**Background**

A company that flies surveillance for coastguard, forestry and civil-protection agencies needs its own catapult-launched, fixed-wing, twin-boom surveillance UAV. Its crews work from fields and tracks, carry the aircraft in a van and already own a launcher. They need day and thermal pictures for hours at a time, recorded on board and sent to the ground.

**Goals**

- Stay in the air for 4 hours at a cruise of 25 m/s.
- Point a daylight and a thermal camera together: endless pan, tilt from the horizon to straight down, 90 deg/s on both axes.
- Carry 3 kg of mission equipment in the fuselage, including a 0.6 kg computer.
- Supply 200 W at 24 V on board.
- Be rigged by two people in 15 minutes with one hand key.

**Constraints**

- About 30 aircraft a year.
- Take-off mass at most 30 kg.
- No piece longer than 2.0 m when packed.
- The launcher accelerates at up to 10 g to 23 m/s. Its pusher is 50 mm wide and bears on the centreline under the fuselage, on a face that leans 19 deg from upright and looks aft and up.
- Loads: 3.8 g in flight and 3 g on landing, on short grass and without arresting gear.
- Failure of any one control-surface actuator must leave roll, pitch and yaw control.
- A ground command and a switch on the outside must each stop the propulsion while the controls stay live.
- Use from -20 to 40 °C, in showers and dust.
- The maker is a small unmanned-aircraft firm. It has machining, welding, sheet-metal, woodworking, plastics forming, printing, finishing and electronics, with suppliers for castings, mouldings, extrusions and standard parts. It has no laminating room.

**Design reasoning**

**1. Loads to carry**

I size at the limit of 30 kg.

- Launch: 30 x 98.1 = 2.94 kN.
- Flight: 30 x 9.81 x 3.8 = 1.12 kN of lift.
- Landing: 30 x 9.81 x 3 = 883 N. The mass lies at x 492, or near 527 with all the equipment, between feet at x 128 and 752. A front strut takes up to 282 N and a rear one 184 N.

**2. Four hours decide the power source**

With a lift-to-drag ratio of 10 and a propeller efficiency of 0.6 (both assumed), cruise takes 294 / 10 x 25 / 0.6 = 1.2 kW, and the generator about 0.2 kW more. Batteries at 0.2 kWh/kg would weigh 1.4 x 4 / 0.2 = 28 kg, so electric drive loses. A 35 cc two-stroke of 2 kW drives an 18 inch pusher propeller between the booms. The 5.4 l tank holds 4.0 kg. At 0.6 kg/kWh that lasts about 4.7 h.

**3. A wing that flies off the rail and fits the van**

The wing has 1.02 m². At an assumed maximum lift coefficient of 1.4 it stalls at 18.4 m/s, so 23 m/s leaves a factor of 1.25. Its span of over 3.3 m rules out one piece. Each half slides onto a joiner fixed in the fuselage.

- The joiner, a 28 x 3 tube, carries 344 N m at its clamp: 344,000 / 1,334 mm³ = 258 MPa. 6061-T6 yields near 275 MPa, so it is 7075-T6.
- The inner spar is a 31 x 1.3 tube of 7075. Where the joiner ends it sees 195,000 / 864 = 226 MPa.
- The outer panel narrows to under 20 mm thick, too thin for that tube. A 4 x 23 mm 7075 blade takes over: 90,600 / 353 = 257 MPa.

The skins are 1.15 mm ASA. Over open ribs they would buckle, so they are bonded to foam cores whose lightening bays are only 30 mm wide.

**4. Eight surfaces, so that one may fail**

One servo for each aileron, elevator and rudder would save weight, but a failure could take a whole axis. Each aileron is split in two. An inverted-V tail carries four ruddervators, all of which work in both pitch and yaw. A flat tail with split elevator and twin rudders needs as many servos and leaves only one surface for an axis after a failure.

At 36 m/s, where the wing can just pull 3.8 g, an inner aileron half needs about 0.3 x 794 Pa x 0.0276 m² x 0.071 m = 0.47 N m. The servo gives 1 N m, and 2.4 N m stalled. Arm and horn are both 20 mm, so the surface follows one to one.

**5. Getting 2.9 kN into a thin shell**

Pushing on the landing gear would put the force 172 mm lower and add 0.5 kN m of pitching moment. Instead a keel under the belly joins the front and rear gear plates, and the pusher bears on a plate between its two rails.

- Four M5 screws hold that plate: 736 N each.
- Two spacers brace the rails. Over the open 370 mm a 6 x 18 rail, taken as hinged at its ends, would buckle near 1.6 kN, against 1.5 kN if the front mount takes all.
- The front gear plate is screwed to the plywood equipment shelf, whose edges are bonded to the skins: 2,943 / (2 x 530 x 4) = 0.7 MPa.
- The rails' rear part lies in line with the push, so the rear gear plate may take most of it. It is screwed to the lower longerons: 2,943 / (2 x 788 x 6) = 0.3 MPa on their bond to the skins.

**6. Landing on grass**

Wheels need smoother ground and a brake. Two 22 mm tube skids, 640 mm apart, slide and stop by friction. The turret clears the skids' ground plane by 98 mm and the propeller by 133 mm.

The struts are 6 mm 7075-T6 leaves, which also spring. With both skids down a front root sees 282 x 246 / 300 = 231 MPa, against a yield near 500. With one skid taking all it sees 462 MPa; at 5 mm it would be 564 x 246 / 208 = 667 MPa and stay bent. The bends have a 50 mm inner radius, so the outer fibre stretches 6 / 106 = 5.7%, under the alloy's 7% or more.

**7. A steady view through rough launches**

The turret hangs ahead of the front struts. Each axis has a 2 W motor with a 64:1 head and a 4:1 spur pair. The rated 0.3 N m at 90 deg/s needs 0.47 W. At 10 g, even 0.5 kg lying 5 mm off the axis asks only 0.25 N m. Direct-drive motors would have to hold that by current alone.

A slip ring allows endless pan. Tilt runs from -20 to 115 deg, with a rubber-sleeved stop 3 deg beyond each end to protect its lead. The tilt gears' centres lie in a nylon ball, which closes them by about 0.07 mm at -20 °C, so they stand 0.1 mm wider than the pan pair's. That leaves 0.133 / 21.6 rad = 0.35 deg of play, inside the loop of gyro and axis encoder.

**8. Power, looms and stopping the engine**

The 200 W generator and a 22.2 V, 18 Ah battery share a bus with a fuse in every branch. With all eight surface servos at rated torque the load is about 150 W. They share four supplies in pairs, so each has an electronic fuse of 3 A in its lead, on its tray. A shorted servo, a stalled one and a wing's light then draw at most 3 + 2.5 + 0.14 = 5.6 A, under the supply's peak of 6 A. The outside switch and the autopilot's watchdog, through which a ground command acts, lie in series in a relay's coil. Opening either cuts ignition and fuel but leaves the surfaces' servos live.

Wing looms run in channels in the cores and tail looms inside the booms. Both meet blind-mate plugs whose contacts float 1 mm. The engine's fuel hose and looms pass the firewall in grommets.

**9. Making 30 a year**

- Fuselage halves, wing skins and hatches: vacuum-formed ASA. One set of tools serves every aircraft. The fuselage has 2 deg of draft, and its 2.5 mm sheet thins to 1.8 mm.
- Most frames, the shelf and the longerons: laser-cut birch plywood, notched to locate each other.
- Root and break ribs, sockets, tail panels and control surfaces: sintered PA12. Hollow ones have holes for the powder.
- Wing cores: routed foam.
- Firewall, strut frame, plates, struts, heat shields and outer spars: laser-cut aluminium, bent where needed. Blocks are milled, shafts turned.
- Booms and inner spars: sawn aluminium tube. Carbon tube would be lighter and stiffer. Aluminium takes the booms' cross holes without splitting.
- Bought: engine, generator, propeller, nine servos, eight electronic fuses, gear motors, bearings, cameras, tank, avionics and connectors.

**10. Assembly and service**

1. Bond the frames, gear plates, shelf and longerons into the left half. Bolt on the wing's centre section and close the right half.
2. Fit the fuel pump on its side cover and the tank on the belly hatch. Each comes out with its cover; the keel comes off before the tank.
3. Bolt on struts, keel and skids.
4. Build the turret aside and hang it on four rubber dampers.
5. Fit the avionics through the top hatch, then the engine on four isolators, with its cooling duct, mufflers and heat shields.
6. Build the wings and tail, hinge the surfaces on steel wires and connect the pushrods.
7. Slide on both wing halves, plug in the tail with its booms, and drive four M5 screws with one key, as the crew does in the field.
8. Weigh each aircraft, set the number of steel trim plates in the nose, and close nose cap and top hatch.

**11. Check against the brief**

- Endurance 4 h: to be tested; 4.7 h estimated at 30 kg.
- Pictures: the mission computer is to record both cameras and the radio to send them down; quality and range are to be tested.
- Pan and tilt ranges: met. The drives are rated for 90 deg/s, which is to be tested in the airstream. Skids, struts, keel, whip aerial and probe masts cross part of the view.
- 3 kg of equipment: at 10 g the coaming's four M4 screws take 3 x 98.1 / 4 = 74 N each. Only the computer is drawn; a mount for the rest and the coaming's bending are still to be worked out. The last 2.4 kg moves the centre of mass about 35 mm forward even with the trim plates out. Trim is to be flown.
- 200 W at 24 V: generator and regulator are rated for it; the output at cruise speed is to be tested.
- Rigging in 15 minutes: to be tested.
- Take-off mass 30 kg: to be weighed. I budgeted 20 kg dry; the estimate is 21.8 to 23.1 kg, so full fuel and equipment give 28.2 to 29.5 kg.
- Packed length 2.0 m: met; the fuselage with engine is 1.72 m.
- 23 m/s off the rail: to be flown; 1.25 times the estimated stall speed.
- Launch at 10 g: the keel's screws hold on paper, as a class 8.8 M5 shears near 6.8 kN. The bonds' strength on ASA is to be measured on samples. The keel rails have under a tenth in hand against buckling, so their bending must be worked out, and the rails thickened if it asks for that, before a 3 kN proof push. The pull of wings and tail on the joiner is also still to be summed.
- 3.8 g: the spars hold on paper. The blade presses on its nylon seat with about 6 x 90,600 / (4 x 68²) = 29 MPa over the 68 mm that lie inside the inner spar, so the wing is to be proof-loaded.
- Landing at 3 g: the struts hold on paper, even with one side taking all: a front root then sees 564 x 246 / 300 = 462 MPa and a rear one 368 x 273 / 300 = 335 MPa. The gear plates are still to be worked out for that load, and the whole gear, which springs harder at 6 mm than at 5, is to be drop-tested, also on one skid, as the front roots stay only 8% under the yield.
- One failed actuator: seven surfaces remain; to be flown. Without the electronic fuse in its own lead, a shorted servo could take down the supply that it shares with one other. On the tail that would leave one side only, which can't set pitch and yaw apart, so the fuses are to be tested on the bench with a shorted servo.
- Stopping the engine: met by the relay circuit for the switch; the ground command is to be tested.
- Temperature, rain and dust: to be tested.
- Launcher's pusher: met; it finds 50 mm of flat edge on the centreline, at 18.8 deg, with only 2 mm between pusher and rail on each side.
- 30 a year: the processes suit it; shop hours are still to be checked.

Weak spots that stay open:

- With the computer as the only equipment, the centre of mass lies just 6 to 8% of the mean chord ahead of the estimated neutral point. That point must be worked out more closely, with the booms' bending, before flight; if it lies further forward, the nose needs more weight.
- The 28 x 1 booms bend about 39 mm under a 43 N tail load each, so a vibration test comes before flight. If the tail flutters or loses too much effect, the booms need a thicker wall.
- Muffler heat at the duct, air filter and generator is still to be measured. As it could set the nylon duct on fire, a 1 mm aluminium heat shield, held by the muffler's screws, stands between each muffler and the duct. Ground runs must show that it keeps the duct cool enough, and whether filter and generator need one too.

design.py (build123d, millimetres) builds the pieces and their assembly, and ends with product, the parts list, where each made piece names the folder of its shop programs. Its other words: bodies: what moves as one, the first standing still; joins: how the copies of a body hold; joints: a tree, each at 0 in the pose drawn; loops: pins that close a linkage; couples: gears, screws, belts and cables; cables: drawn only; order: each copy with the way it comes from, and how far; show: about six seconds of the product at work; yearly: how many are made in a year; spec: the ratings, loads, sizes and flows of such a product; drives: what moves each axis; tools: tool points with their payload; balances: it walks, flies, swims or balances. Part 1 of 5:

FILE: design.py
"""Catapult-launched twin-boom surveillance UAV on skids. x forward, y to the left wing, z up; it stands level on its skids."""

import functools
import math

from build123d import *


GLUE = 0.1  # bond line of filled epoxy; the thin skins are drawn onto their frames in a jig
BUTT = 0.08  # half the bond line where two formed shells meet
SEAM = 0.6  # gap round hatches and covers
PLY, STOUT_PLY, RIB_PLY = 4, 6, 3  # frames and shelves; longerons and the frames at the struts; ribs
PRINT_WALL = 1.6
PITCHES = {2: 0.4, 2.5: 0.45, 3: 0.5, 4: 0.7, 5: 0.8, 6: 1, 10: 1.5}  # ISO coarse threads

POD_ROWS = [(75, 380, 274, 47), (150, 389, 260, 62), (230, 398, 247, 74), (310, 404, 236, 83), (440, 410, 222, 92), (600, 416, 209, 97), (760, 423, 201, 98),
            (900, 427, 197, 96), (1040, 420, 197, 89), (1140, 406, 201, 81), (1240, 384, 209, 69), (1330, 354, 220, 54), (1424, 312, 234, 33)]  # x, top, bottom, half width
NOSE_ROWS = [(1361, 338, 224, 47), (1392, 323, 227, 44), (1425, 315, 232, 42), (1480, 320, 247, 37), (1520, 321, 271, 29), (1548, 319, 295, 19), (1565, 315, 308, 6)]
FULLNESS, POD_DRAFT = 2.4, 2  # exponent of the sections; degrees
POD_SHEET, POD_WALL = 2.5, 1.8  # as bought, as formed
POD_REAR, POD_FRONT, HATCH_NOSE = POD_ROWS[0][0], NOSE_ROWS[0][0] - 1, POD_ROWS[-1][0]
HATCH_REAR, HATCH_SILL, HATCH_SLOPE, HATCH_CORNER = 800, 344, 4, 30
HATCH_POSTS, POST_D, COAMING_T = (30, 510), 12.8, 6  # from the hatch's rear edge
BELLY_REAR, BELLY_LENGTH, BELLY_SILL = 342, 364, 287
BELLY_SCREWS, BELLY_SCREW_DROP, RAIL_T = (411, 529, 647), 7, 5.5
FILLER_PORT, FILLER_PORT_D, FILLER_D = (672, 224), 20, 13  # x, z on the right side
VENT, VENT_D = (110, 318), 30
SWITCH, MASTER_SWITCH, CHARGE_SOCKET, TANK_VENT, VENT_PIPE = (990, 300), (1112, 298), (1066, 298), (719, 213), 40  # on the left side
BAY, BAY_SCREWS, PUMP_AT, PUMP_LIFT = (180, 332, 304, 362), ((187, 325), (314, 352)), (256, 333), 10  # cover on the left side that carries the fuel pump; xs and zs
LOUVRE, NOSE_LOUVRES = (50, 8), (1265, (268, 282, 296))  # cooling air for the avionics on the left side; it leaves by the front struts' channel
NOSE_SCREW = (1378, 254)
FIREWALL_X, FIREWALL_T, FIREWALL_SLOT, FIREWALL_SLOT_Z, HOSE_HOLE, HOSE_Z = 76, 3, (60, 22), 325, 9, 301
LONGERON_ZS = (292, 368)  # undersides of the lower and the upper pair; below, x and y of their inner edges
LONGERON_EDGES = ([(112.1, 30), (165.9, 30), (165.9, 44), (172, 44), (260, 58), (338, 66.5), (736, 66.5), (790, 74), (796, 74), (900, 85)],
                  [(109, 20), (166, 33), (260, 48), (338, 56), (378, 58), (736, 60), (796, 68)])
SEAM_STRIPS, SEAM_STRIP = {"spine": (173, 335, 1), "belly": (173, 337, -1), "shelf": (978, 1139, -1), "nose": (1145, 1326, -1)}, (24, 1.2)  # from, to, top or bottom
TRIM_PLATE, TRIM_PLATES, TRIM_Z, TRIM_SCREW_Y = (78, 24, 4), 8, 272, 34  # as many as the weighing of each aircraft asks for
REAR_WING_FRAME_X, CRADLE_XS, SHELF_FRAME_X = 338, (378, 590), 1140
SHELF_Z, SHELF_END = 250, 1326  # underside
TANK_ROWS, TANK_TOP, TANK_HALF, TANK_R, TANK_GROOVE = [(342.5, 245), (698, 220)], 364, 65, (48, 20), 2  # x and bottom; radii below and above
LOOM_HOLE, LOOM_HOLE_D = (74, 322), 12  # y, z beside the tank
WING_LOOM_Y, WING_LOOM_Z = 24, 372  # over the tank
DOME_X, DOME_Z, NOSE_DISC_X, NOSE_DISC_Z, AERIAL_D = 150, 406, 1498, 322, 66
MAST, MAST_LEAN, MAST_LENGTH = (1166, 217), 35, 73  # x, z on the skin; degrees from upright
SIDE_PROBE, SIDE_PROBE_Y, SIDE_PROBE_Z, SIDE_FAIRING = 62, -60, 273, (1299, 1396)
WHIP_X, WHIP_Y, SMA = 816, -16, (6.35, 0.706)  # its jack has the SMA thread, 1/4-36
LIDAR_X, LIDAR_Z, LOOP_XS, LOOP_Y = 1468, 247, (1334, 1432), -12  # height sensor; the lead that loops under the nose

# ---- Equipment on the shelf
BOARD_X, BOARD_SIZE, BOARD_HOLES, BOARD_LIFT = 1017, (144, 124), (68, 58), 8
BOARD_PLUGS = {"battery": (-66, 45), "regulator": (-66, 31), "payload": (-66, 17), "radio": (-66, 1), "engine": (-63, -24), "switch": (-28, -55),
               "left wing": (8, 54), "right wing": (8, -54), "autopilot": (63, 0)}
AUTOPILOT_X, RADIO_X, AIR_DATA_X, BATTERY_X, BATTERY = 1114, 826, 1309, 1216, (136, 90, 78)
STRAP_XS, SHELF_HOLE = (-36, 36), (1130, -63)
TEE_NUTS = {3: (12, 4.2, 3.8), 4: (15, 5.5, 5.5)}  # flange, barrel and its length
PAYLOAD_X, PAYLOAD_SIZE, PAYLOAD_SCREW = 290, (104, 110, 50), (35, 64)  # on the coaming
ECU_AT, REGULATOR_AT, JUNCTION_AT, JUNCTION_SIZE = (905, -61), (905, 61), (226, -58), (36, 14, 14)

# ---- Skids, struts and launch keel
SKID_Y, SKID_D, SKID_WALL, SKID_REAR, SKID_KNEE, SKID_RISE, SKID_NOSE, SKID_BEND_R = 320, 22, 1.5, 28, 905, 25, 74, 100
STRUT_T, STRUT_R, STRUT_ROOT_W, STRUT_FOOT_W = 6, 50, 50, 28
STRUT_TAPER_INSET = 25  # from shoulder and knee: the taper lies between the bends
FRONT_GEAR, REAR_GEAR = (738, 227, 98), (114, 278, 72)  # rear edge x, underside z, y of the shoulder
STRUT_INNER, STRUT_BOLTS, FOOT_Z, FOOT_KNEE, FOOT_END = 1, (13, 39), 25, 286, 360
GEAR_PLATE_T, GEAR_GAP = 8, 2
GEAR_PLATES = {FRONT_GEAR: (74, (30, 60), STOUT_PLY), REAR_GEAR: (47, (14, 34), FIREWALL_T)}  # half width, ys of the twin tabs, thickness of the frame behind
PLATE_SCREWS = {FRONT_GEAR: (12, 46), REAR_GEAR: (14, 39)}  # through the shelf's tongue and through the lower longerons
SHELF_TONGUE, RING_SCREW_Y = 58, 7
RIVET_NUT = (9, 14, 10, 0.5)  # body, its length, head, its height
KEEL_HALF, KEEL_T, KEEL_H, KEEL_BLOCK, KEEL_SCREW_X = 27, 6, 18, (42, 20), 13
KEEL_LINE = [(200, 240), (400, 172), (718, 172)]
KEEL_SPACER_XS, LAUNCH_PLATE_X, LAUNCH_PLATE = (490, 645), 368, (44, 10)

# ---- Wing. Lengths along a panel count from its inner end, chordwise ones from the trailing edge
WING_TE, WING_Z, INCIDENCE = 280, 384, 1.5
ROOT_Y, INNER_SPAN, OUTER_SPAN, INNER_DIHEDRAL, BREAK_ANGLE = 90, 660, 892, 3, 4.5
ROOT_CHORD, BREAK_CHORD, TIP_CHORD = 455, 320, 153
CREST, SOLE, FLAT_FROM, TE_GAP = 0.086, 0.038, 0.3, 0.09  # flat-bottomed section, in shares of the chord, but the gap in mm
WING_SHEET, WING_WALL = 1.5, 1.15  # as bought, as formed
CENTRE_HALF, ROOT_LIP, BAND, SPIGOT, OUTER_SKIN_END = 86, 3, 2, 12, 876
SPAR_X, SPAR_Z, SPAR_D, SPAR_WALL, SPAR_START = 230, 10.5, 31, 1.3, 4
JOINER_D, JOINER_WALL, JOINER_LEG, JOINER_BEND_R = 28, 3, 310, 300
CLAMP_Y, CLAMP_SCREW, CLAMP_W, CLAMP_EAR_T = 64, 21, 14, 5
WING_BOLTS, WING_BOLT_SEAT = ((415, 60), (690, 64)), 405  # with the four through the joiner's clamps, they tie the wing to the longerons
BLADE_T, BLADE_H, BLADE_TIP_H, BLADE_TONGUE, BLADE_KNEE, BLADE_SWEEP, BLADE_LEG, BLADE_R = 4, 23, 9, 578, 690, 7.5, 836, 40  # outer spar
SOCKET_HALF, CORE_TAIL, CORE_SLOT, CORE_FLOOR = 23, 40, 16, 4.5  # foam cores of the wing
CORE_BAY = 30  # lightening bays, too narrow for the skins to buckle over; below, where they start and end, chordwise and along the panel
CORE_BAYS = {"root": [((x, 30), (x, 230)) for x in (84, 130, 278, 324, 370)], "middle": [((x, 310), (x, 630)) for x in (84, 130, 278)] + [((324, 310), (324, 440))],
             "outer": [((262, 30), (188, 560)), ((150, 220), (116, 520))]}
JOINT_PLAY, PLUG_FLOAT, JOINER_CHAMFER = 1.2, 1, 1  # chordwise room of pin and tongue; float of the blind-mate contacts
TONGUE, TONGUE_SCREW, PIN, PLUG, LOOM = (340, 14), -26, (70, 5.5), (165, 11), (185, 11)  # chordwise and up
HINGE_SHARE, AILERON_SPANS, AILERON_HORNS, AILERON_BAY = 0.25, ((3.5, 394.5), (396, 787)), (180, 588), 788.5
AILERON_HINGE_INSET, SKIN_EDGE, REAR_SPAR_U, REAR_SPAR_START = 70, 5, 12, BAND + SPIGOT + 0.5
AILERON_THROW, RUDDERVATOR_THROW, AILERON_WALL, RUDDERVATOR_WALL, WIRE_D, WIRE_POINT = 20, 25, 1.1, 0.8, 2, 0.7
TIP_POD_S, TIP_POD_Z = 907, 3
TIP_SCREW_XS, AILERON_WIRE = (49, 134), (-7.5, 888.5)  # with the tip off, the wire can be drawn
TIP_POD = [(-12, 1.5), (30, 8.5), (90, 14), (135, 13), (160, 8), (168, 3)]  # chordwise, radius
WINGLET_ROOT, WINGLET_TOP, WINGLET_H, WINGLET_CANT = (-1, 116), (-7, 57), 147, 5  # trailing edge and chord
LIGHT_X, LIGHT, VANE_LEAD_X = 104, (66, 13), 70

# ---- Booms and inverted V tail
BOOM_Y, BOOM_Z, BOOM_D, BOOM_WALL, BOOM_FRONT, BOOM_REAR = 360, 391, 28, 1, 440, -880
SOCKET_D, SOCKET_NOSE, BOOM_SCREW_X, BOOM_LEAD_X, BOOM_PIN_X, BOOM_DRAIN_X = 32, 594, 420, 464, -840, -756
BOOM_NUT_LENGTH, BOOM_NUT_BORE, BOOM_JACK, BOOM_SCREW_SEAT = 32, 13, (16, 12), 27  # the seat is over the boom's axis
PLUG_FLAT, JACK_FLAT, PLUG_SET = 5.7, 7, 6  # flats that clock the tail's plug and jack, from their axis; the plug's set screw from the boom's end
TAIL_TE, TAIL_CHORD, TAIL_SPAN, TAIL_ANGLE, TAIL_RATIO, TAIL_WALL = -1001, 200, 440, 38, 0.12, 1.2
TAIL_PANEL, TAIL_SPIGOT, TAIL_HINGE_X = (12, 419), 18, 52  # from the ridge
TAIL_SPAR_X, TAIL_SPAR_D, TAIL_SPAR_WALL, TAIL_LOOM_X, TAIL_RIBS = 162, 10, 1, 72, (150, 240, 360)
TAIL_WIRE, WIRE_STOP_S = (12, 438.5), 445.5  # a screw in the fin keeps the wire in
RUDDERVATOR_SPANS, RUDDERVATOR_HORNS, RUDDERVATOR_HINGE_INSET = ((14, 215), (216.5, 417.5)), (126, 318), 35
FIN_ROOT, FIN_TIP, FIN_DEPTH, FIN_RATIO, FIN_WALL = (-1007, 204), (-1010, 155), 136, 0.08, 1
CONE_ROWS = [(-1078, 626, 612, 7), (-1048, 629, 609, 7.5), (-1020, 643, 608, 7.5), (-995, 666, 608, 7.5), (-960, 673, 614, 7.5), (-920, 676, 634, 7), (-880, 677, 660, 5)]
CAMERA_CLAMP_X, TAIL_CAMERA = -776, (-14, 37)  # inboard and up from the left boom

# ---- Servo linkage, the same at all eight surfaces. Origin on the servo's axis in the plane of its arm
LEVER, LEVER_T, PUSHROD, SERVO_RISE = 20, 3, 70, 10.2
SERVO_CASE, SERVO_LUG, SERVO_LUG_XS = (-27, 8.5, -37.5, -5, 7.5), (-14, -12), (-30, 11.5)  # rear, front, bottom, top, half thickness
TRAY_MIDDLE, TRAY, TRAY_T, TRAY_WINDOW, TRAY_SCREWS = (-9, -17), 58, 2.5, (51, 44), (42, 51)
HORN_ROOT = (-26, -8)
SERVO_FUSE, SERVO_FUSE_AT = (6, 14, 4), (12.4, -31)  # size; x, y on the tray, beside the servo's case

# ---- Engine
CRANK_Z, CYLINDER_X, PROP_X, PROP_D, PROP_PITCH, PROP_HUB, PROP_ANGLE = 362, -6, -121, 457, 254, 18, 0
ISOLATORS, ISOLATOR = ((29, 352), (24, 298)), (16, 20)  # y, z; diameter, length
ENGINE_PLATE_T, STANDOFF, ENGINE_LUG = 4, 30, (30, 26)
RING_D, RING_X, HUB_X, STATOR_X, STATOR_PCD = 90, (-108, -89), -103, -88, 42
THROTTLE_X, THROTTLE_Y, THROTTLE_ROD, THROTTLE_THROW, BRACKET_SCREW = 36, -45, 48, 40, (-24, 11)  # the bracket's y, and its screws over and under the servo
BAFFLE_T, BAFFLE_HALF, BAFFLE_ZS, BAFFLE_REAR, BAFFLE_LID, BAFFLE_SCREW = 1, 36, (238, 248.5, 324), -12, 18, (10, 280)  # foot of the sides and of the front wall, top; how far sides and lid reach aft
MUFFLER_Y, MUFFLER_Z, MUFFLER_D, MUFFLER_X, PORT_Z, PORT_SCREW = 59, 262, 28, (-84, 46), 292, 13
SHIELD_X, SHIELD_KNEE, SHIELD_LIP = (-60, 48), 250, 20  # heat shield between muffler and duct: its ends, the height of its bend, and how far it then reaches out and down
HEAD_Z, HEAD_FINS_Z, FILTER_D = 238, 222, 30
HANGER, HANGER_Z, HANGER_SCREW_YS = (12, 60, 10), 265, (10, 22)  # carries the duct; screws to the engine plate and to the duct
DUCT_ROWS, DUCT_SEAM = [(-57, 256, 208, 38), (0, 260, 197, 43), (60, 256, 180, 42), (110, 243, 157, 44), (150, 235, 147, 45), (190, 232, 146, 44)], 76

# ---- Turret. Heights count from the ball's centre
TURRET_X, TURRET_Z, BALL_R, BALL_HALF, BALL_FACE, BALL_SPLIT, WELL_R = 905, 155, 57, 40, 50, -34, 61
CHEEK_R, CHEEK_OUT, ARM_IN, ARM_HALF, CROWN_Z, ARM_SCREW = 43, 54, 47, 13, (44, 62, 65), (8, 55)
MODULE, WHEEL_TEETH, PINION_TEETH, WHEEL_T, BACKLASH = 0.6, 72, 18, 4, 0.03
GEAR_CENTRES = MODULE * (WHEEL_TEETH + PINION_TEETH) / 2
TILT_CENTRES = GEAR_CENTRES + 0.1  # the nylon ball shrinks more in the cold than its metal gears
TRUNNION_BACK, FLANGE_PCD, HOUSING_PCD, THREE = 49, 26, 30, (30, 150, 270)
PAN_WHEEL_Z, TURRET_PLATE_Z, PAN_BEARINGS, DAMPER, DAMPER_XY = 66, 77, (82, 97), (12, 15), 35
MOTOR_D, MOTOR_SCREW, MOTOR_LENGTH, PINION_OUT = 17, 6.2, 44, 14.3
CAMERA_PLATE_X, EO_Y, IR_Y, CAMERA_PLATE_SCREW, COVER_SCREW_Z = 10, 12, -15, (20, 22), 40
ENCODER_RING, ENCODER_SCREW, GYRO_Z, GYRO_SCREW = (72, 84, 2), 5, 20.5, 12  # the pan encoder's ring: bore, outside, height
TILT_RANGE = (-20, 115)
STOP_ORBIT, STOP_PEG_D, STOP_PEG_H, BUFFER_D = 28, 6, 6, 9  # the tilt stop: a peg with a rubber sleeve on the ball's left side, behind the axis
STOP_OVERRUN, STOP_RIB_T, STOP_RIB_FROM = 3, 3, 24  # degrees past each end of the range, where the sleeve meets a rib in the cheek


# ======================================================================== Features and places

ADD, CUT, KEEP = Mode.ADD, Mode.SUBTRACT, Mode.INTERSECT
HERE = Location()
SIDE_VIEW, END_VIEW = Plane.XZ.location, Plane.YZ.location
X, Y, Z = Vector(1, 0, 0), Vector(0, 1, 0), Vector(0, 0, 1)


def sin(degrees):
    return math.sin(math.radians(degrees))


def cos(degrees):
    return math.cos(math.radians(degrees))


def tan(degrees):
    return math.tan(math.radians(degrees))


def steps(a, b, count):
    return [a + (b - a) * k / count for k in range(count + 1)]


def corners(x, y):
    return [(x, y), (-x, y), (-x, -y), (x, -y)]


def circled(diameter, angles=THREE):
    return [(diameter / 2 * cos(a), diameter / 2 * sin(a)) for a in angles]


def on(origin, up, x=None):
    return Plane(origin, x_dir=x, z_dir=up).location


def point(place, x=0, y=0, z=0):
    return (place * Pos(x, y, z)).position


def way(place, x, y, z):
    return point(place, x, y, z) - place.position


def across(v):
    return Vector(v.X, -v.Y, v.Z)


def flip(place, flat=False):
    """The same place on the other side of the aircraft. flat: for a plate, which is turned over."""
    p = Plane(place)
    return on(across(p.origin), across(p.z_dir) * (-1 if flat else 1), across(p.x_dir))


def pair(*places, flat=False):
    return [*places, *(flip(p, flat) for p in places)]


def lifted(places, z=0, turn=HERE):
    return [p * Pos(0, 0, z) * turn for p in places]


def spotted(at, spots, z=0, turn=HERE):
    return [at * Pos(x, y, z) * turn for x, y in spots]


def outline(*spots):
    """A face through corners (x, y), or (x, y, radius) where they are rounded."""
    edges, ends = [], []
    for before, here, after in zip(spots[-1:] + spots[:-1], spots, spots[1:] + spots[:1]):
        p = Vector(*here[:2])
        if len(here) == 2:
            ends.append((p, p))
            continue
        u, v = (Vector(*before[:2]) - p).normalized(), (Vector(*after[:2]) - p).normalized()
        half = u.get_angle(v) / 2
        ends.append((p + u * (here[2] / tan(half)), p + v * (here[2] / tan(half))))
        edges.append(Edge.make_three_point_arc(ends[-1][0], p + (u + v).normalized() * (here[2] / sin(half) - here[2]), ends[-1][1]))
    edges += [Edge.make_line(a[1], b[0]) for a, b in zip(ends, ends[1:] + ends[:1]) if (a[1] - b[0]).length > 1e-6]
    return upward(Face(Wire(edges)))


def upward(face):
    return face if face.normal_at().Z > 0 else -face


def oblong(x0, x1, y0, y1, r=0):
    return outline(*[(x, y, r) if r else (x, y) for x, y in ((x0, y0), (x1, y0), (x1, y1), (x0, y1))])


def slab(face, z0, z1, mode=ADD, at=HERE):
    """Extrudes a sketch, drawn on the XY plane of at, from z0 to z1."""
    extrude(at * Pos(0, 0, z0) * face, amount=z1 - z0, dir=way(at, 0, 0, 1), mode=mode)


def block(x0, x1, y0, y1, z0, z1, mode=ADD, r=0, at=HERE):
    slab(oblong(x0, x1, y0, y1, r), z0, z1, mode, at)


def rod(d, a, b, mode=ADD, at=HERE):
    a, b = point(at, *a), point(at, *b)
    with BuildSketch(Plane(a, z_dir=b - a)) as disc:
        Circle(d / 2)
    extrude(disc.sketch, amount=(b - a).length, mode=mode)


def bore(d, a, b, at=HERE):
    rod(d, a, b, CUT, at)


def posts(d, spots, z0, z1, mode=ADD, at=HERE):
    with BuildSketch() as discs:
        with Locations(*spots):
            Circle(d / 2)
    slab(discs.sketch, z0, z1, mode, at)


def holes(d, spots, z0, z1, at=HERE):
    posts(d, spots, z0, z1, CUT, at)


def tapped(d, depth, at):
    """A blind thread down the z axis of at, and its tap drill's further depth."""
    bore(d, (0, 0, 0), (0, 0, -depth), at)
    bore(d - PITCHES[d], (0, 0, 0), (0, 0, -drilled_depth(d, depth)), at)


def drilled_depth(d, depth):
    return depth + math.ceil(6 * PITCHES[d]) / 2


def turned(profile, mode=ADD, at=HERE):
    """Revolves corners (radius, z) about the z axis of at."""
    revolve(at * SIDE_VIEW * outline(*profile), Axis(at.position, way(at, 0, 0, 1)), mode=mode)


def bushing(profile, bore_d):
    with BuildPart() as ring:
        turned([(bore_d / 2, profile[0][1]), *profile, (bore_d / 2, profile[-1][1])])
    return ring.part


def plate(sketch, thickness):
    with BuildPart() as flat:
        slab(sketch, -thickness / 2, thickness / 2)
    return flat.part


def laid(part, turn):
    """A long piece lies aslant in the printer."""
    with BuildPart() as aslant:
        add(turn * part)
    return aslant.part


def tube(d, wall, length):
    with BuildPart() as stock:
        with BuildSketch(Plane.XZ):
            Circle(d / 2)
            Circle(d / 2 - wall, mode=CUT)
        extrude(amount=-length)
    return stock.part


def bent_tube(d, wall, spots, radius):
    with BuildPart() as bent:
        with BuildLine() as path:
            FilletPolyline(*spots, radius=radius)
        with BuildSketch(Plane(spots[0], z_dir=Vector(spots[1]) - Vector(spots[0]))):
            Circle(d / 2)
            Circle(d / 2 - wall, mode=CUT)
        sweep(path=path.wire())
    return bent.part


def bent_strip(spots, thickness, radius):
    """The edge view of a strip whose middle runs through spots; radius is the bends' inner one."""
    line, sides = [Vector(*p) for p in spots], ([], [])
    runs = [(b - a).normalized() for a, b in zip(line, line[1:])]
    for p, before, after in zip(line, runs[:1] + runs, runs + runs[-1:]):
        left, turn = Z.cross((before + after).normalized()), before.cross(after).Z
        for side, sign in zip(sides, (1, -1)):
            q = p + left * (sign * thickness / 2 / left.dot(Z.cross(before)))
            side.append((q.X, q.Y, radius + thickness * (turn * sign < 0)) if abs(turn) > 1e-9 else (q.X, q.Y))
    return outline(*sides[0], *sides[1][::-1])


# ======================================================================== The pod's surface

@functools.cache
def fair_curve(rows):
    return Edge.make_spline([r[1:] for r in rows], parameters=[r[0] for r in rows]).geom_adaptor()


def hull_point(x, angle, inset=0, rows=POD_ROWS):
    """A point of the left side, angle degrees down from the crown and inset under the surface."""
    def surface(x, a):
        top, bottom, half = fair_curve(tuple(rows)).Value(x).Coord()
        reach = (abs(cos(a)) ** FULLNESS + abs(sin(a)) ** FULLNESS) ** (-1 / FULLNESS)
        y = half * reach * sin(a)
        return Vector(x, y, (top + bottom) / 2 + ((top - bottom) / 2 - y * tan(POD_DRAFT)) * reach * cos(a))
    p = surface(x, angle)
    if not inset:
        return p
    n = (surface(x + 0.5, angle) - surface(x - 0.5, angle)).cross(surface(x, min(angle + 0.1, 180)) - surface(x, max(angle - 0.1, 0))).normalized()
    if angle in (0, 180):
        return Vector(x, 0, p.Z - inset / n.Z)
    return p - Vector(0, n.Y, n.Z) * (inset / (1 - n.X ** 2))


def hull_line(x, inset, rows, side):
    spots = [hull_point(x, a, inset, rows) for a in steps(0, 180, 18)]
    return Edge.make_spline([Vector(x, side * p.Y, p.Z) for p in spots], parameters=list(range(19)))


def hull(x0, x1, inset=0, rows=POD_ROWS, pitch=34):
    """The solid inside the surface, from x0 to x1."""
    return Solid.make_loft([Wire([hull_line(x, inset, rows, s) for s in (1, -1)]) for x in steps(x0, x1, max(3, math.ceil((x1 - x0) / pitch)))])


def half_shell(x0, x1, outer, inner):
    """The left half of the layer between two insets."""
    wires = []
    for x in steps(x0, x1, max(3, math.ceil((x1 - x0) / 34))):
        a, b = hull_line(x, outer, POD_ROWS, 1), hull_line(x, inner, POD_ROWS, 1)
        wires.append(Wire([a, Edge.make_line(a @ 1, b @ 1), b, Edge.make_line(b @ 0, a @ 0)]))
    return Solid.make_loft(wires)


def solve(error, low, high):
    for _ in range(30):
        low, high = (low, (low + high) / 2) if error(low) * error((low + high) / 2) <= 0 else ((low + high) / 2, high)
    return low


@functools.cache
def on_skin(x, z, nose=False):
    """A place on the left side's skin, with its z pointing out."""
    rows = NOSE_ROWS if nose else POD_ROWS
    a = solve(lambda a: hull_point(x, a, 0, rows).Z - z, 0, 180)
    along = hull_point(x + 0.5, a, 0, rows) - hull_point(x - 0.5, a, 0, rows)
    return on(hull_point(x, a, 0, rows), along.cross(hull_point(x, a + 0.1, 0, rows) - hull_point(x, a - 0.1, 0, rows)), along)


def skin_z(x, y, top=False, rows=POD_ROWS):
    return hull_point(x, solve(lambda a: hull_point(x, a, 0, rows).Y - abs(y), 0 if top else 180, 90), 0, rows).Z


def inner_half_width(x, z):
    return hull_point(x, solve(lambda a: hull_point(x, a, POD_WALL + GLUE).Z - z, 0, 180), POD_WALL + GLUE).Y


def frame_outline(x, thickness=PLY):
    """The pod's inner section, at the smaller face of a frame that starts at x."""
    spots = [min((hull_point(f, a, POD_WALL + GLUE) for f in (x, x + thickness)), key=lambda p: p.Y * sin(a) + p.Z * cos(a)) for a in steps(0, 180, 18)]
    return upward(Face(Wire([Edge.make_spline([(s * p.Y, p.Z) for p in spots], parameters=list(range(19))) for s in (1, -1)])))


def deck_outline(place, x0, x1, heights, count=10):
    """The plan of a deck that lies in the pod, from x0 to x1 of place and between two heights."""
    def half(x):
        return min(inner_half_width(p.X, p.Z) for p in (point(place, x, 0, h) for h in heights))
    spots = [(x, half(x)) for x in steps(x0, x1, count)]
    left, right = Edge.make_spline(spots), Edge.make_spline([(x, -y) for x, y in spots])
    return upward(Face(Wire([left, Edge.make_line(left @ 1, right @ 1), right, Edge.make_line(right @ 0, left @ 0)])))


# ======================================================================== Wing and tail sections

WING = Pos(WING_TE, 0, WING_Z) * Rot(0, -INCIDENCE, 0)
INNER = WING * Pos(0, ROOT_Y, 0) * Rot(INNER_DIHEDRAL, 0, 0)
BREAK = Pos(0, INNER_SPAN, 0) * Rot(BREAK_ANGLE, 0, 0)
OUTER = INNER * BREAK
TAIL = Pos(TAIL_TE, BOOM_Y, BOOM_Z) * Rot(-TAIL_ANGLE, 0, 0) * Pos(0, -TAIL_SPAN, 0)
CHORD_ASLANT, SPAN_ASLANT = Rot(0, 45, 0), Rot(-50, 0, 0)


def inner_chord(s):
    return ROOT_CHORD + (BREAK_CHORD - ROOT_CHORD) * s / INNER_SPAN


def outer_chord(s):
    return BREAK_CHORD + (TIP_CHORD - BREAK_CHORD) * s / OUTER_SPAN


def naca(share):
    """Half the thickness of a NACA four-digit section whose thickness is 1."""
    return 5 * (0.2969 * math.sqrt(share) - 0.126 * share - 0.3516 * share ** 2 + 0.2843 * share ** 3 - 0.1036 * share ** 4)


def foil_point(chord, share, side, grow):
    """On the wing's upper (1) or lower (-1) line, share of the chord behind the nose and grow outside the skin's inner face."""
    c = chord - WING_WALL

    def inside(f):
        if side > 0:
            return Vector(c * (1 - f), 2 * CREST * c * naca(f) + TE_GAP * f)
        return Vector(c * (1 - f), -(SOLE * c * (1 - f) + TE_GAP) * math.sqrt(1 - max(1 - f / FLAT_FROM, 0) ** 6))
    if share == 0:
        return Vector(c + grow, 0)
    normal = (inside(share * 1.001) - inside(share * 0.999)).cross(Z).normalized() * side
    return inside(share) + (Y * (grow / normal.Y) if share > 0.999 else normal * grow)


def foil_edges(chord, side, grow, start=0):
    """One side's edges, from the nose back to start."""
    last = 1 - start / (chord - WING_WALL)
    spots = [foil_point(chord, (last if side > 0 else FLAT_FROM) * t * t, side, grow) for t in steps(0, 1, 14)]
    curve = Edge.make_spline(spots, parameters=list(range(15)))
    return [curve] if side > 0 else [curve, Edge.make_line(spots[-1], foil_point(chord, last, side, grow))]


def foil(chord, grow, start=0):
    upper, lower = foil_edges(chord, 1, grow, start), foil_edges(chord, -1, grow, start)
    return Wire([*upper, Edge.make_line(upper[-1] @ 1, lower[-1] @ 1), *lower[::-1]])


def station(s, at=HERE):
    return at * Pos(0, s, 0) * SIDE_VIEW


def wing_body(chord, s0, s1, grow, start=0):
    return Solid.make_loft([station(s) * foil(chord(s), grow, start) for s in (s0, s1)], ruled=True)


def foil_height(chord, x, side, grow):
    return foil_point(chord, solve(lambda f: foil_point(chord, f, side, grow).X - x, 0.001, 0.998), side, grow).Y


def even_half(chord, ratio, x):
    share = max(1 - x / chord, 0)
    return ratio * chord * naca(share) + 0.5 * share


def even_foil(chord, ratio, wall=0, start=0):
    """A symmetric section, or the room inside its wall from start on."""
    first = math.sqrt((2 + 2.5 * wall) / chord) if wall else 0
    spots = [(x, even_half(chord, ratio, x) - wall) for x in (chord * (1 - t * t) for t in steps(first, math.sqrt(1 - start / chord), 12))]
    upper, lower = (Edge.make_spline([(x, s * z) for x, z in spots], parameters=list(range(13))) for s in (1, -1))
    return Wire([upper, Edge.make_line(upper @ 1, lower @ 1), lower, *([Edge.make_line(lower @ 0, upper @ 0)] if wall else [])])


def tail_body(s0, s1, wall=0, start=0):
    return Solid.make_loft([station(s) * even_foil(TAIL_CHORD, TAIL_RATIO, wall, start) for s in (s0, s1)], ruled=True)


def drop(nose, r, tail, tail_r):
    """The section of a control surface: two arcs and their tangents."""
    run = (nose - tail).normalized()
    lean = (r - tail_r) / (nose - tail).length
    up, down = (Z.cross(run) * (s * math.sqrt(1 - lean ** 2)) - run * lean for s in (1, -1))
    return Wire([Edge.make_three_point_arc(nose + up * r, nose + run * r, nose + down * r), Edge.make_line(nose + down * r, tail + down * tail_r),
                 Edge.make_three_point_arc(tail + down * tail_r, tail - run * tail_r, tail + up * tail_r), Edge.make_line(tail + up * tail_r, nose + up * r)])


@functools.cache
def aileron_hinge(s):
    """Chordwise place, height and nose radius."""
    ends = []
    for end in (0, OUTER_SPAN):
        chord = outer_chord(end)
        top, bottom = (foil_height(chord, HINGE_SHARE * chord, side, WING_WALL) for side in (1, -1))
        ends.append((HINGE_SHARE * chord, (top + bottom) / 2, (top - bottom) / 2 - 0.1))
    return tuple(a + (b - a) * s / OUTER_SPAN for a, b in zip(*ends))


def ruddervator_hinge(s):
    return TAIL_HINGE_X, 0, even_half(TAIL_CHORD, TAIL_RATIO, TAIL_HINGE_X) - 0.1


def hinge_place(hinge, s):
    """On the hinge line: y along it, x parallel to the underside in which the servo lies. Also that underside's depth."""
    here, further = (Vector(hinge(t)[0], t, hinge(t)[1]) for t in (s, s + 100))
    if hinge is aileron_hinge:
        a, b = (Vector(x, s, -(SOLE * x + TE_GAP + WING_WALL)) for x in (0, 100))
    else:
        xs = [TAIL_HINGE_X + PUSHROD + TRAY_MIDDLE[0] + k * TRAY / 2 for k in (-1, 1)]
        a, b = (Vector(x, s, -even_half(TAIL_CHORD, TAIL_RATIO, x) - 0.2) for x in xs)
    up = (b - a).cross(further - here).normalized()
    return on(here, up, (further - here).cross(up)), (here - a).dot(up)


def servo_place(hinge, s):
    place, depth = hinge_place(hinge, s)
    rise = SERVO_RISE - depth
    return place * Pos(math.sqrt(PUSHROD ** 2 - rise ** 2), 0, rise)


def tray_face(hinge, s):
    return servo_place(hinge, s) * Pos(*TRAY_MIDDLE, -SERVO_RISE)


def knuckles(span, inset):
    return span[0] + inset, span[1] - inset


# ======================================================================== Pod

def belly_sill(x):
    return BELLY_SILL - (x - BELLY_REAR) * tan(HATCH_SLOPE)


HATCH = Pos(HATCH_REAR, 0, HATCH_SILL) * Rot(0, HATCH_SLOPE, 0)
BELLY = Pos(BELLY_REAR, 0, BELLY_SILL) * Rot(0, HATCH_SLOPE, 0)
HATCH_LENGTH = round((HATCH_NOSE - HATCH_REAR) / cos(HATCH_SLOPE)) - 2
TURRET = Pos(TURRET_X, 0, TURRET_Z)
PAYLOAD_SPOTS = [(PAYLOAD_X + x, y) for x, y in corners(*PAYLOAD_SCREW)]
TEE_NUT_SPOTS = [(x, 0) for x in HATCH_POSTS] + PAYLOAD_SPOTS
BELLY_SCREW_PLACES = [on_skin(x, belly_sill(x) - BELLY_SCREW_DROP) for x in BELLY_SCREWS]
BAY_SCREW_PLACES = [on_skin(x, z) for z in BAY_SCREWS[1] for x in BAY_SCREWS[0]]
MAST_PLACE = on(on_skin(*MAST).position, (0, sin(MAST_LEAN), -cos(MAST_LEAN)), X)
WHIP_PLACE = flip(on_skin(WHIP_X, skin_z(WHIP_X, WHIP_Y)))
DOME_LEAD = Vector(DOME_X - 20, -12, skin_z(DOME_X - 20, 12, top=True))
PROBE_LEAD, FILLER = flip(on_skin(1330, SIDE_PROBE_Z)), flip(on_skin(*FILLER_PORT))


def gear_frames(gear):
    """Where the frames behind and ahead of a pair of struts start."""
    return gear[0] - GEAR_GAP - GEAR_PLATES[gear][2], gear[0] + STRUT_ROOT_W + GEAR_GAP


def in_side_view(place):
    return SIDE_VIEW.inverse() * place * SIDE_VIEW


def top_opening(gap=0):
    return outline((gap, gap, HATCH_CORNER - gap), (HATCH_LENGTH, gap), (HATCH_LENGTH, 150), (gap, 150))


def belly_opening(gap=0):
    return outline((gap, -gap, HATCH_CORNER - gap), (gap, -110), (BELLY_LENGTH - gap, -110), (BELLY_LENGTH - gap, -gap, HATCH_CORNER - gap))


def bay_opening(gap=0):
    rear, front, bottom, top = BAY
    return oblong(rear + gap, front - gap, bottom + gap, top - gap, 12 - gap)


def louvres(x, zs):
    length, width = LOUVRE
    return [oblong(x - length / 2, x + length / 2, z - width / 2, z + width / 2, 3.5) for z in zs]


def wing_opening():
    """Round the centre section, and open upward where that stands above the pod."""
    grow, slot = WING_WALL + 0.3, 3.2
    lower = foil_edges(ROOT_CHORD, -1, grow, 30)
    nose = Edge.make_spline([foil_point(ROOT_CHORD, 0.06 * t * t, 1, grow) for t in steps(0, 1, 6)], parameters=list(range(7)))
    back = Edge.make_spline([foil_point(ROOT_CHORD, f, 1, grow) for f in steps(0.8, 0.97, 4)])
    top = Wire.make_polygon([nose @ 1, ((nose @ 1).X, 80), ((back @ 0).X, 80), back @ 0], close=False)
    end = [Edge.make_line(back @ 1, (2, slot + 0.3)), Edge.make_three_point_arc((2, slot + 0.3), (2 - slot, 0.3), (2, 0.3 - slot)), Edge.make_line((2, 0.3 - slot), lower[-1] @ 1)]
    return in_side_view(WING) * upward(Face(Wire([nose, *top.edges(), back, *end, *lower[::-1]])))


def turret_opening():
    """Where the skin's inner face meets the turret's collar."""
    r, rim = WELL_R + PRINT_WALL + 0.2, []
    for a in (3, *steps(20, 160, 10), 177):
        x, y = TURRET_X + r * cos(a), r * sin(a)
        rim.append((x, hull_point(x, solve(lambda b: hull_point(x, b, POD_WALL).Y - y, 179.9, 90), POD_WALL).Z + 0.1))
    arch = Edge.make_spline(rim)
    return upward(Face(Wire([arch, *Wire.make_polygon([arch @ 1, arch @ 1 + (arch % 1) * 60, arch @ 0 - (arch % 0) * 60, arch @ 0], close=False).edges()])))


def pod_openings(side):
    """What is routed out of a half, in side view."""
    channels = [oblong(x - GEAR_GAP, x + STRUT_ROOT_W + GEAR_GAP, z - 60, z + STRUT_T + GEAR_PLATE_T + 0.4, 3.2) for x, z, _ in (FRONT_GEAR, REAR_GEAR)]
    own = [Pos(*VENT) * Face(Wire.make_circle(VENT_D / 2))] if side < 0 else [bay_opening(), *louvres(*NOSE_LOUVRES)]
    return [in_side_view(HATCH) * top_opening(), in_side_view(BELLY) * belly_opening(), wing_opening(), turret_opening(), *channels, *own]


def pod_holes(side):
    """Holes drilled in a half: place, with z outward, and diameter."""
    if side > 0:
        return [(MAST_PLACE, 6.2), (on_skin(*SWITCH), 6.2), (on_skin(*MASTER_SWITCH), 12.2), (on_skin(*CHARGE_SOCKET), 12.2), (on_skin(*TANK_VENT), 4.2)]
    return [(flip(MAST_PLACE), 6.2), (WHIP_PLACE, 6.5), (on(DOME_LEAD, Z), 6), (PROBE_LEAD, 9), (on((LOOP_XS[0], LOOP_Y, skin_z(LOOP_XS[0], LOOP_Y)), -Z), 6)]


def pod_half(side):
    shell = half_shell(POD_REAR, POD_FRONT, 0, POD_WALL)
    with BuildPart() as half:
        add(shell if side > 0 else shell.mirror(Plane.XZ))
        block(0, POD_FRONT + 10, -BUTT, BUTT, 0, 500, CUT)
        for opening in pod_openings(side):
            slab(opening, -120, 120, CUT, SIDE_VIEW)
        for place, d in pod_holes(side):
            bore(d, (0, 0, 5), (0, 0, -6), place)
    return half.part


@functools.cache
def make_left_pod_half():
    return pod_half(1)


@functools.cache
def make_right_pod_half():
    return pod_half(-1)


def hatch_body(inset):
    return HATCH.inverse() * hull(HATCH_REAR - 12, HATCH_NOSE + 6, inset)


@functools.cache
def make_top_hatch():
    with BuildPart() as hatch:
        add(hatch_body(0))
        add(HATCH.inverse() * hull(HATCH_REAR - 14, HATCH_NOSE + 8, POD_WALL), mode=CUT)
        slab(top_opening(SEAM), -120, 120, KEEP, SIDE_VIEW)
        holes(POST_D + 2 * GLUE, [(x, 0) for x in HATCH_POSTS], 0, 120)
    return hatch.part


def hatch_post(x):
    """Bonded under the hatch; the screw lies at the bottom of its well"""
    place = HATCH * Pos(x, 0, 0)
    near = (place.position.X - 24, place.position.X + 30)
    with BuildPart() as flange:
        rod(36, (0, 0, 0), (0, 0, 120))
        add(place.inverse() * hull(*near, POD_WALL + GLUE), mode=KEEP)
        add(place.inverse() * hull(near[0] - 2, near[1] + 2, POD_WALL + GLUE + PRINT_WALL), mode=CUT)
    with BuildPart() as post:
        rod(POST_D, (0, 0, 0), (0, 0, 120))
        add(place.inverse() * hull(*near), mode=KEEP)
        add(flange.part)
        bore(9, (0, 0, 4), (0, 0, 120))
        bore(4.5, (0, 0, 0), (0, 0, 4))
    return post.part


@functools.cache
def make_rear_hatch_post():
    return hatch_post(HATCH_POSTS[0])


@functools.cache
def make_front_hatch_post():
    return hatch_post(HATCH_POSTS[1])


@functools.cache
def make_coaming():
    """A ring along the hatch's sills"""
    with BuildSketch() as ring:
        add(deck_outline(HATCH, 2, 544, (-COAMING_T, 0)))
        add(outline((48, -80, 15), (250, -75, 200), (492, -48, 4), (492, 48, 4), (250, 75, 200), (48, 80, 15)), mode=CUT)
        for x, y in PAYLOAD_SPOTS:
            add(oblong(x - 11, x + 11, y - 10, y + 10, 5))
            add(oblong(x - 11, x + 11, *sorted((y, y * 1.2))))
        with Locations(*TEE_NUT_SPOTS):
            Circle(TEE_NUTS[4][1] / 2, mode=CUT)
        with Locations(*[((x - HATCH_REAR) / cos(HATCH_SLOPE), y) for x, y in plan(feet("radio", "air data"))]):
            Circle(6, mode=CUT)  # for the driver
    return plate(ring.sketch, COAMING_T)


@functools.cache
def make_hatch_lip():
    """Stands on the coaming and keeps the hatch's edge in line"""
    deck = deck_outline(HATCH, 50, 480, (0, PLY))
    with BuildSketch() as lip:
        add(Pos(0, -0.2) * deck)
        add(Pos(0, -5.2) * deck, mode=CUT)
        add(oblong(52, 478, 0, 120), mode=KEEP)
    return plate(lip.sketch, PLY)


BELLY_HOLES = [(BELLY.inverse() * place, d) for place, d in [(FILLER, FILLER_PORT_D)] + [(p, 3.4) for p in pair(*BELLY_SCREW_PLACES)]]


@functools.cache
def make_belly_hatch():
    with BuildPart() as hatch:
        add(BELLY.inverse() * hull(BELLY_REAR - 12, BELLY_REAR + BELLY_LENGTH + 6))
        add(BELLY.inverse() * hull(BELLY_REAR - 14, BELLY_REAR + BELLY_LENGTH + 8, POD_WALL), mode=CUT)
        slab(belly_opening(SEAM), -120, 120, KEEP, SIDE_VIEW)
        for place, d in BELLY_HOLES:
            bore(d, (0, 0, 5), (0, 0, -6), place)
    return hatch.part


def rail(shape, screws):
    """A strip of that side view, bonded inside the left skin, with inserts for a cover's screws."""
    under, box = POD_WALL + GLUE, shape.bounding_box()
    with BuildPart() as strip:
        add(half_shell(box.min.X - 8, box.max.X + 8, under - 0.05, under + RAIL_T))
        slab(shape, -120, 0, KEEP, SIDE_VIEW)
        for place in screws:
            bore(4, (0, 0, 0), (0, 0, -10), place)
    return strip.part


@functools.cache
def make_left_belly_rail():
    return rail(in_side_view(BELLY) * oblong(BELLY_SCREWS[0] - BELLY_REAR - 20, BELLY_SCREWS[-1] - BELLY_REAR + 16, -17, 7, 4), BELLY_SCREW_PLACES)


@functools.cache
def make_right_belly_rail():
    return mirror(make_left_belly_rail(), Plane.XZ)


def bay_rail(k):
    """It stands between the longerons."""
    x = BAY_SCREWS[0][k]
    return rail(oblong(x - (14, 7)[k], x + (7, 12)[k], LONGERON_ZS[0] + STOUT_PLY + 0.5, LONGERON_ZS[1] - 0.5, 4), BAY_SCREW_PLACES[k::2])

@functools.cache
def make_rear_bay_rail():
    return bay_rail(0)


@functools.cache
def make_front_bay_rail():
    return bay_rail(1)


@functools.cache
def make_bay_cover():
    """The fuel pump and its filter come out with it"""
    with BuildPart() as cover:
        add(half_shell(BAY[0] - 8, BAY[1] + 8, 0, POD_WALL))
        slab(bay_opening(SEAM), -120, 0, KEEP, SIDE_VIEW)
        for place in lifted(feet("pump"), -2):
            rod(9, (0, 0, 0), (0, 0, 1.6 - PUMP_LIFT), at=place)
            bore(4, (0, 0, 0), (0, 0, -6.5), place)
        for place in BAY_SCREW_PLACES:
            bore(3.6, (0, 0, 5), (0, 0, -6), place)
    return cover.part


def seam_strip(name):
    """Bonded across the joint of the pod's halves"""
    (x0, x1, side), (width, thickness) = SEAM_STRIPS[name], SEAM_STRIP
    with BuildPart() as strip:
        add(hull(x0 - 4, x1 + 4, POD_WALL + GLUE))
        add(hull(x0 - 6, x1 + 6, POD_WALL + GLUE + thickness), mode=CUT)
        block(x0, x1, -width / 2, width / 2, *sorted((300, 300 + side * 150)), KEEP)
    return strip.part


@functools.cache
def make_spine_strip():
    return seam_strip("spine")


@functools.cache
def make_belly_strip():
    return seam_strip("belly")


@functools.cache
def make_shelf_strip():
    return seam_strip("shelf")


@functools.cache
def make_nose_strip():
    return seam_strip("nose")


@functools.cache
def make_left_mast_socket():
    """Spreads a knock on the mast over the skin"""
    near, under = (MAST[0] - 26, MAST[0] + 26), POD_WALL + GLUE
    with BuildPart() as socket:
        rod(34, (0, 0, 8), (0, 0, -12), at=MAST_PLACE)
        add(half_shell(*near, -3, under + 2.5), mode=KEEP)
        rod(13, (0, 0, 0), (0, 0, -10), at=MAST_PLACE)
        add(half_shell(near[0] - 2, near[1] + 2, -6, under), mode=CUT)
        bore(6.2, (0, 0, 2), (0, 0, -12), MAST_PLACE)
    return socket.part


@functools.cache
def make_right_mast_socket():
    return mirror(make_left_mast_socket(), Plane.XZ)


def frame_place(x, thickness=PLY):
    return Pos(x + thickness / 2, 0, 0) * END_VIEW


def under_wing(x):
    return min(point(WING, u, 0, foil_height(ROOT_CHORD, u, -1, WING_WALL)).Z for u in (x - WING_TE, x + PLY - WING_TE)) - GLUE


def longeron(k, pads, screws):
    """A level strip, bonded to the skin along its outer edge and to the frames in their notches."""
    edge = LONGERON_EDGES[k]
    (x0, _), (x1, _) = edge[0], edge[-1]
    with BuildSketch() as strip:
        add(outline(*edge, (x1, 120), (x0, 120)))
        for x, y in pads:
            add(outline((x - 24, y + 4), (x - 10, y - 11, 6), (x + 10, y - 11, 6), (x + 24, y + 4)))
        add(deck_outline(Pos(0, 0, LONGERON_ZS[k]), x0, x1, (0, STOUT_PLY), 30), mode=KEEP)
        with Locations(*screws):
            Circle(2.75, mode=CUT)
    return plate(strip.sketch, STOUT_PLY)


@functools.cache
def make_lower_longeron():
    return longeron(0, [], plate_screws(REAR_GEAR)[:2])


@functools.cache
def make_upper_longeron():
    nuts = [(x, y) for x, y in CLAMP_SPOTS + PAD_SPOTS if y > 0]
    return longeron(1, nuts, nuts)


def longeron_notches(x):
    """In a frame that starts at x."""
    reaches = [(y0 + (y1 - y0) * (x - x0) / (x1 - x0) - 0.1, z) for edge, z in zip(LONGERON_EDGES, LONGERON_ZS) for (x0, y0), (x1, y1) in zip(edge, edge[1:]) if x0 <= x < x1]
    return [oblong(*sorted((s * y, s * 120)), z - 0.1, z + STOUT_PLY + 0.1) for y, z in reaches for s in (1, -1)]


def frame(x, top=None, cuts=(), loom=None, thickness=PLY):
    with BuildSketch() as former:
        add(frame_outline(x, thickness))
        if top:
            add(oblong(-120, 120, top, 450), mode=CUT)
        for cut in (*cuts, *longeron_notches(x)):
            add(cut, mode=CUT)
        if loom:
            with Locations(loom, (-loom[0], loom[1])):
                Circle(LOOM_HOLE_D / 2, mode=CUT)
    return plate(former.sketch, thickness)


def tab_slot(y0, y1, z, thickness):
    return oblong(y0 - 0.1, y1 + 0.1, z - 0.1, z + thickness + 0.1)


def gear_slots(gear):
    inner, outer = GEAR_PLATES[gear][1]
    return [tab_slot(*ys, gear[1] + STRUT_T, GEAR_PLATE_T) for ys in ((inner, outer), (-outer, -inner))]


def plate_screws(gear):
    return [(gear[0] + STRUT_ROOT_W / 2 + x, y) for x, y in corners(*PLATE_SCREWS[gear])]


def loom_notches():
    return [oblong(y - 9, y + 9, WING_LOOM_Z - 4.5, 400, 4) for y in (WING_LOOM_Y, -WING_LOOM_Y)]


def tank_section(x, grow=0):
    (x0, low0), (x1, low1) = TANK_ROWS
    half, low, top = TANK_HALF + grow, low0 + (low1 - low0) * (x - x0) / (x1 - x0) - grow, TANK_TOP + grow
    below, above = (r + grow for r in TANK_R)
    return outline((-half, low, below), (half, low, below), (half, top, above), (-half, top, above))


ISOLATOR_SPOTS = [(s * y, z) for y, z in ISOLATORS for s in (1, -1)]
RING_SCREW_SPOTS = [(s * RING_SCREW_Y, REAR_GEAR[1] + STRUT_T + GEAR_PLATE_T / 2) for s in (1, -1)]


@functools.cache
def make_strut_frame():
    """The engine's four bolts end in it, and it is screwed to the rear gear plate"""
    window = outline((-30, 344, 12), (-30, 310, 6), (-10, 296, 6), (10, 296, 6), (30, 310, 6), (30, 344, 12))
    vent = oblong(-70, -43, VENT[1] - VENT_D / 2, VENT[1] + VENT_D / 2, 6)
    screws = [Pos(*spot) * Face(Wire.make_circle(d / 2)) for d, spots in ((5.5, ISOLATOR_SPOTS), (4.5, RING_SCREW_SPOTS)) for spot in spots]
    return frame(gear_frames(REAR_GEAR)[0], None, [*gear_slots(REAR_GEAR), window, vent, oblong(-14, 14, 354, 371, 8), *screws], thickness=FIREWALL_T)


@functools.cache
def make_engine_bay_frame():
    return frame(gear_frames(REAR_GEAR)[1], None, [*gear_slots(REAR_GEAR), oblong(-40, 40, 306, 358, 20)], thickness=STOUT_PLY)


@functools.cache
def make_rear_wing_frame():
    """At launch the tank bears on it"""
    return frame(REAR_WING_FRAME_X, under_wing(REAR_WING_FRAME_X), [oblong(-44, 44, 308, 350, 16), oblong(-34, 34, 258, 286, 13)], LOOM_HOLE)


def tank_seat(x):
    return tank_section(x + PLY, 0.2 - TANK_GROOVE)


def cradle(x):
    """An arch that stands on the lower longerons and lies in the tank's groove."""
    foot, half = LONGERON_ZS[0] + STOUT_PLY + GLUE, TANK_HALF + 0.2 - TANK_GROOVE
    return frame(x, under_wing(x), [tank_seat(x), oblong(-120, 120, 150, foot), oblong(-half, half, 150, LOOM_HOLE[1]), *(loom_notches() if x > WING_TE + SPAR_X else [])], LOOM_HOLE)


def tank_saddle(x):
    """Bonded in the belly hatch; with the keel off, hatch and tank come down together."""
    return frame(x, belly_sill(x) - 18, [tank_seat(x)])


@functools.cache
def make_rear_tank_saddle():
    return tank_saddle(CRADLE_XS[0])


@functools.cache
def make_front_tank_saddle():
    return tank_saddle(CRADLE_XS[1])


@functools.cache
def make_rear_tank_cradle():
    return cradle(CRADLE_XS[0])


@functools.cache
def make_front_tank_cradle():
    return cradle(CRADLE_XS[1])


@functools.cache
def make_front_wing_frame():
    return frame(gear_frames(FRONT_GEAR)[0], 386, [*gear_slots(FRONT_GEAR), oblong(-48, 48, 258, 348, 24), *loom_notches()], LOOM_HOLE, STOUT_PLY)


@functools.cache
def make_main_frame():
    window = outline((-60, 270, 24), (60, 270, 24), (60, 356, 30), (34, 402, 30), (-34, 402, 30), (-60, 356, 30))
    return frame(gear_frames(FRONT_GEAR)[1], None, [*gear_slots(FRONT_GEAR), tab_slot(-SHELF_TONGUE, SHELF_TONGUE, SHELF_Z, PLY + 0.3), window], LOOM_HOLE, STOUT_PLY)


@functools.cache
def make_shelf_frame():
    return frame(SHELF_FRAME_X, SHELF_Z - GLUE, [oblong(-42, 42, 216, 240, 11)])


@functools.cache
def make_firewall():
    with BuildSketch() as wall:
        add(frame_outline(FIREWALL_X, FIREWALL_T))
        with Locations(*ISOLATOR_SPOTS):
            Circle(2.75, mode=CUT)
        with Locations((0, FIREWALL_SLOT_Z)):
            SlotOverall(*FIREWALL_SLOT, mode=CUT)  # looms
        with Locations((0, HOSE_Z)):
            Circle(HOSE_HOLE / 2, mode=CUT)  # fuel hose
    return plate(wall.sketch, FIREWALL_T)


EQUIPMENT = {"autopilot": (Pos(AUTOPILOT_X, 0, SHELF_Z + PLY), (44, 92, 30)), "radio": (Pos(RADIO_X, 0, SHELF_Z + PLY), (50, 76, 22)),
             "air data": (Pos(AIR_DATA_X, 0, SHELF_Z + PLY), (30, 40, 14)), "pump": (on_skin(*PUMP_AT) * Pos(0, 0, -PUMP_LIFT) * Rot(180, 0, 90), (28, 62, 28)),
             "ecu": (Pos(*ECU_AT, SHELF_Z + PLY) * Rot(0, 0, 90), (40, 52, 26)), "regulator": (Pos(*REGULATOR_AT, SHELF_Z + PLY) * Rot(0, 0, 90), (40, 52, 26))}
SHELF_UNITS = ("ecu", "regulator", "autopilot", "radio", "air data")
BOARD = Pos(BOARD_X, 0, SHELF_Z + PLY + BOARD_LIFT)


def feet(*units):
    """The screw places on the units' flanges."""
    return [EQUIPMENT[u][0] * Pos(0, s * (EQUIPMENT[u][1][1] / 2 + 5.5), 2) for u in units for s in (1, -1)]


def board_feet():
    return [BOARD * Pos(x, y, 0) for x, y in corners(*BOARD_HOLES)]


def plan(places):
    return [(p.position.X, p.position.Y) for p in places]


@functools.cache
def make_shelf():
    """Its tongue is screwed on the front gear plate, and takes the launcher's push into the skins"""
    start = gear_frames(FRONT_GEAR)[1] + STOUT_PLY + 0.1
    with BuildSketch() as shelf:
        add(deck_outline(Pos(0, 0, SHELF_Z), start, SHELF_END, (0, PLY), 16))
        add(oblong(FRONT_GEAR[0], start + 10, -SHELF_TONGUE, SHELF_TONGUE, 4))
        with Locations(*plate_screws(FRONT_GEAR)):
            Circle(2.75, mode=CUT)
        with Locations((TURRET_X, 0)):
            Circle(39, mode=CUT)
            with Locations(*corners(DAMPER_XY, DAMPER_XY)):
                Circle(2.25, mode=CUT)
        with Locations(*plan(feet(*SHELF_UNITS) + board_feet())):
            Circle(TEE_NUTS[3][1] / 2, mode=CUT)
        with Locations(*[(BATTERY_X + x, s * (BATTERY[1] / 2 + 2)) for x in STRAP_XS for s in (1, -1)]):
            Rectangle(22, 4, mode=CUT)
        with Locations((RADIO_X, -60), SHELF_HOLE):
            Circle(5, mode=CUT)
        add(oblong(BOARD_X - 36, BOARD_X + 36, -30, 30, 12), mode=CUT)
    return plate(shelf.sketch, PLY)


PACKER_T = SHELF_Z - FRONT_GEAR[1] - STRUT_T - GEAR_PLATE_T


@functools.cache
def make_packer():
    """Between the front gear plate and the shelf's tongue"""
    with BuildSketch() as packer:
        add(oblong(FRONT_GEAR[0], FRONT_GEAR[0] + STRUT_ROOT_W, -SHELF_TONGUE, SHELF_TONGUE, 4))
        add(oblong(FRONT_GEAR[0] + 12, FRONT_GEAR[0] + STRUT_ROOT_W - 12, -28, 28, 8), mode=CUT)
        with Locations(*plate_screws(FRONT_GEAR)):
            Circle(2.75, mode=CUT)
    return plate(packer.sketch, PACKER_T)


@functools.cache
def make_battery_stop():
    half = BATTERY[1] / 2 + 0.3
    with BuildSketch() as stop:
        add(oblong(-8, 8, -half - 6, half + 6, 2))
        add(oblong(-9, 0.2, -half, half), mode=CUT)
    return plate(stop.sketch, COAMING_T)


def nose_body(x0, x1, inset):
    return hull(x0, x1, inset, NOSE_ROWS, 12)


def nose_deck(down, end):
    """All that lies over the deck on which the hatch's nose rests."""
    block(500, end, -70, 70, -down, 80, CUT, at=HATCH)


NOSE_SCREW_PLACE = on_skin(*NOSE_SCREW, nose=True)
LIDAR = Pos(LIDAR_X, 0, LIDAR_Z)
TRIM_SEAT, TRIM_SPOTS = END_VIEW * Pos(0, TRIM_Z, NOSE_SCREW[0] + 10), [(TRIM_SCREW_Y, 0), (-TRIM_SCREW_Y, 0)]


@functools.cache
def make_nose_frame():
    start, inset = POD_FRONT - 13, PRINT_WALL + 0.25
    with BuildPart() as ring:
        add(hull(start, POD_FRONT + 0.3, POD_WALL + GLUE))
        add(nose_body(POD_FRONT + 0.1, NOSE_SCREW[0] + 10, inset))
        nose_deck(inset + 0.3, 700)
        slab(oblong(-27, 27, 238, 292, 20), start - 1, POD_FRONT + 40, CUT, END_VIEW)
        for place in pair(NOSE_SCREW_PLACE):
            bore(4, (0, 0, 0), (0, 0, -16), place)
        holes(5, TRIM_SPOTS, -11, 0, TRIM_SEAT)
    return ring.part


@functools.cache
def make_trim_plate():
    with BuildSketch() as weight:
        RectangleRounded(*TRIM_PLATE[:2], 8)
        with Locations(*TRIM_SPOTS):
            Circle(2.25, mode=CUT)
    return plate(weight.sketch, TRIM_PLATE[2])
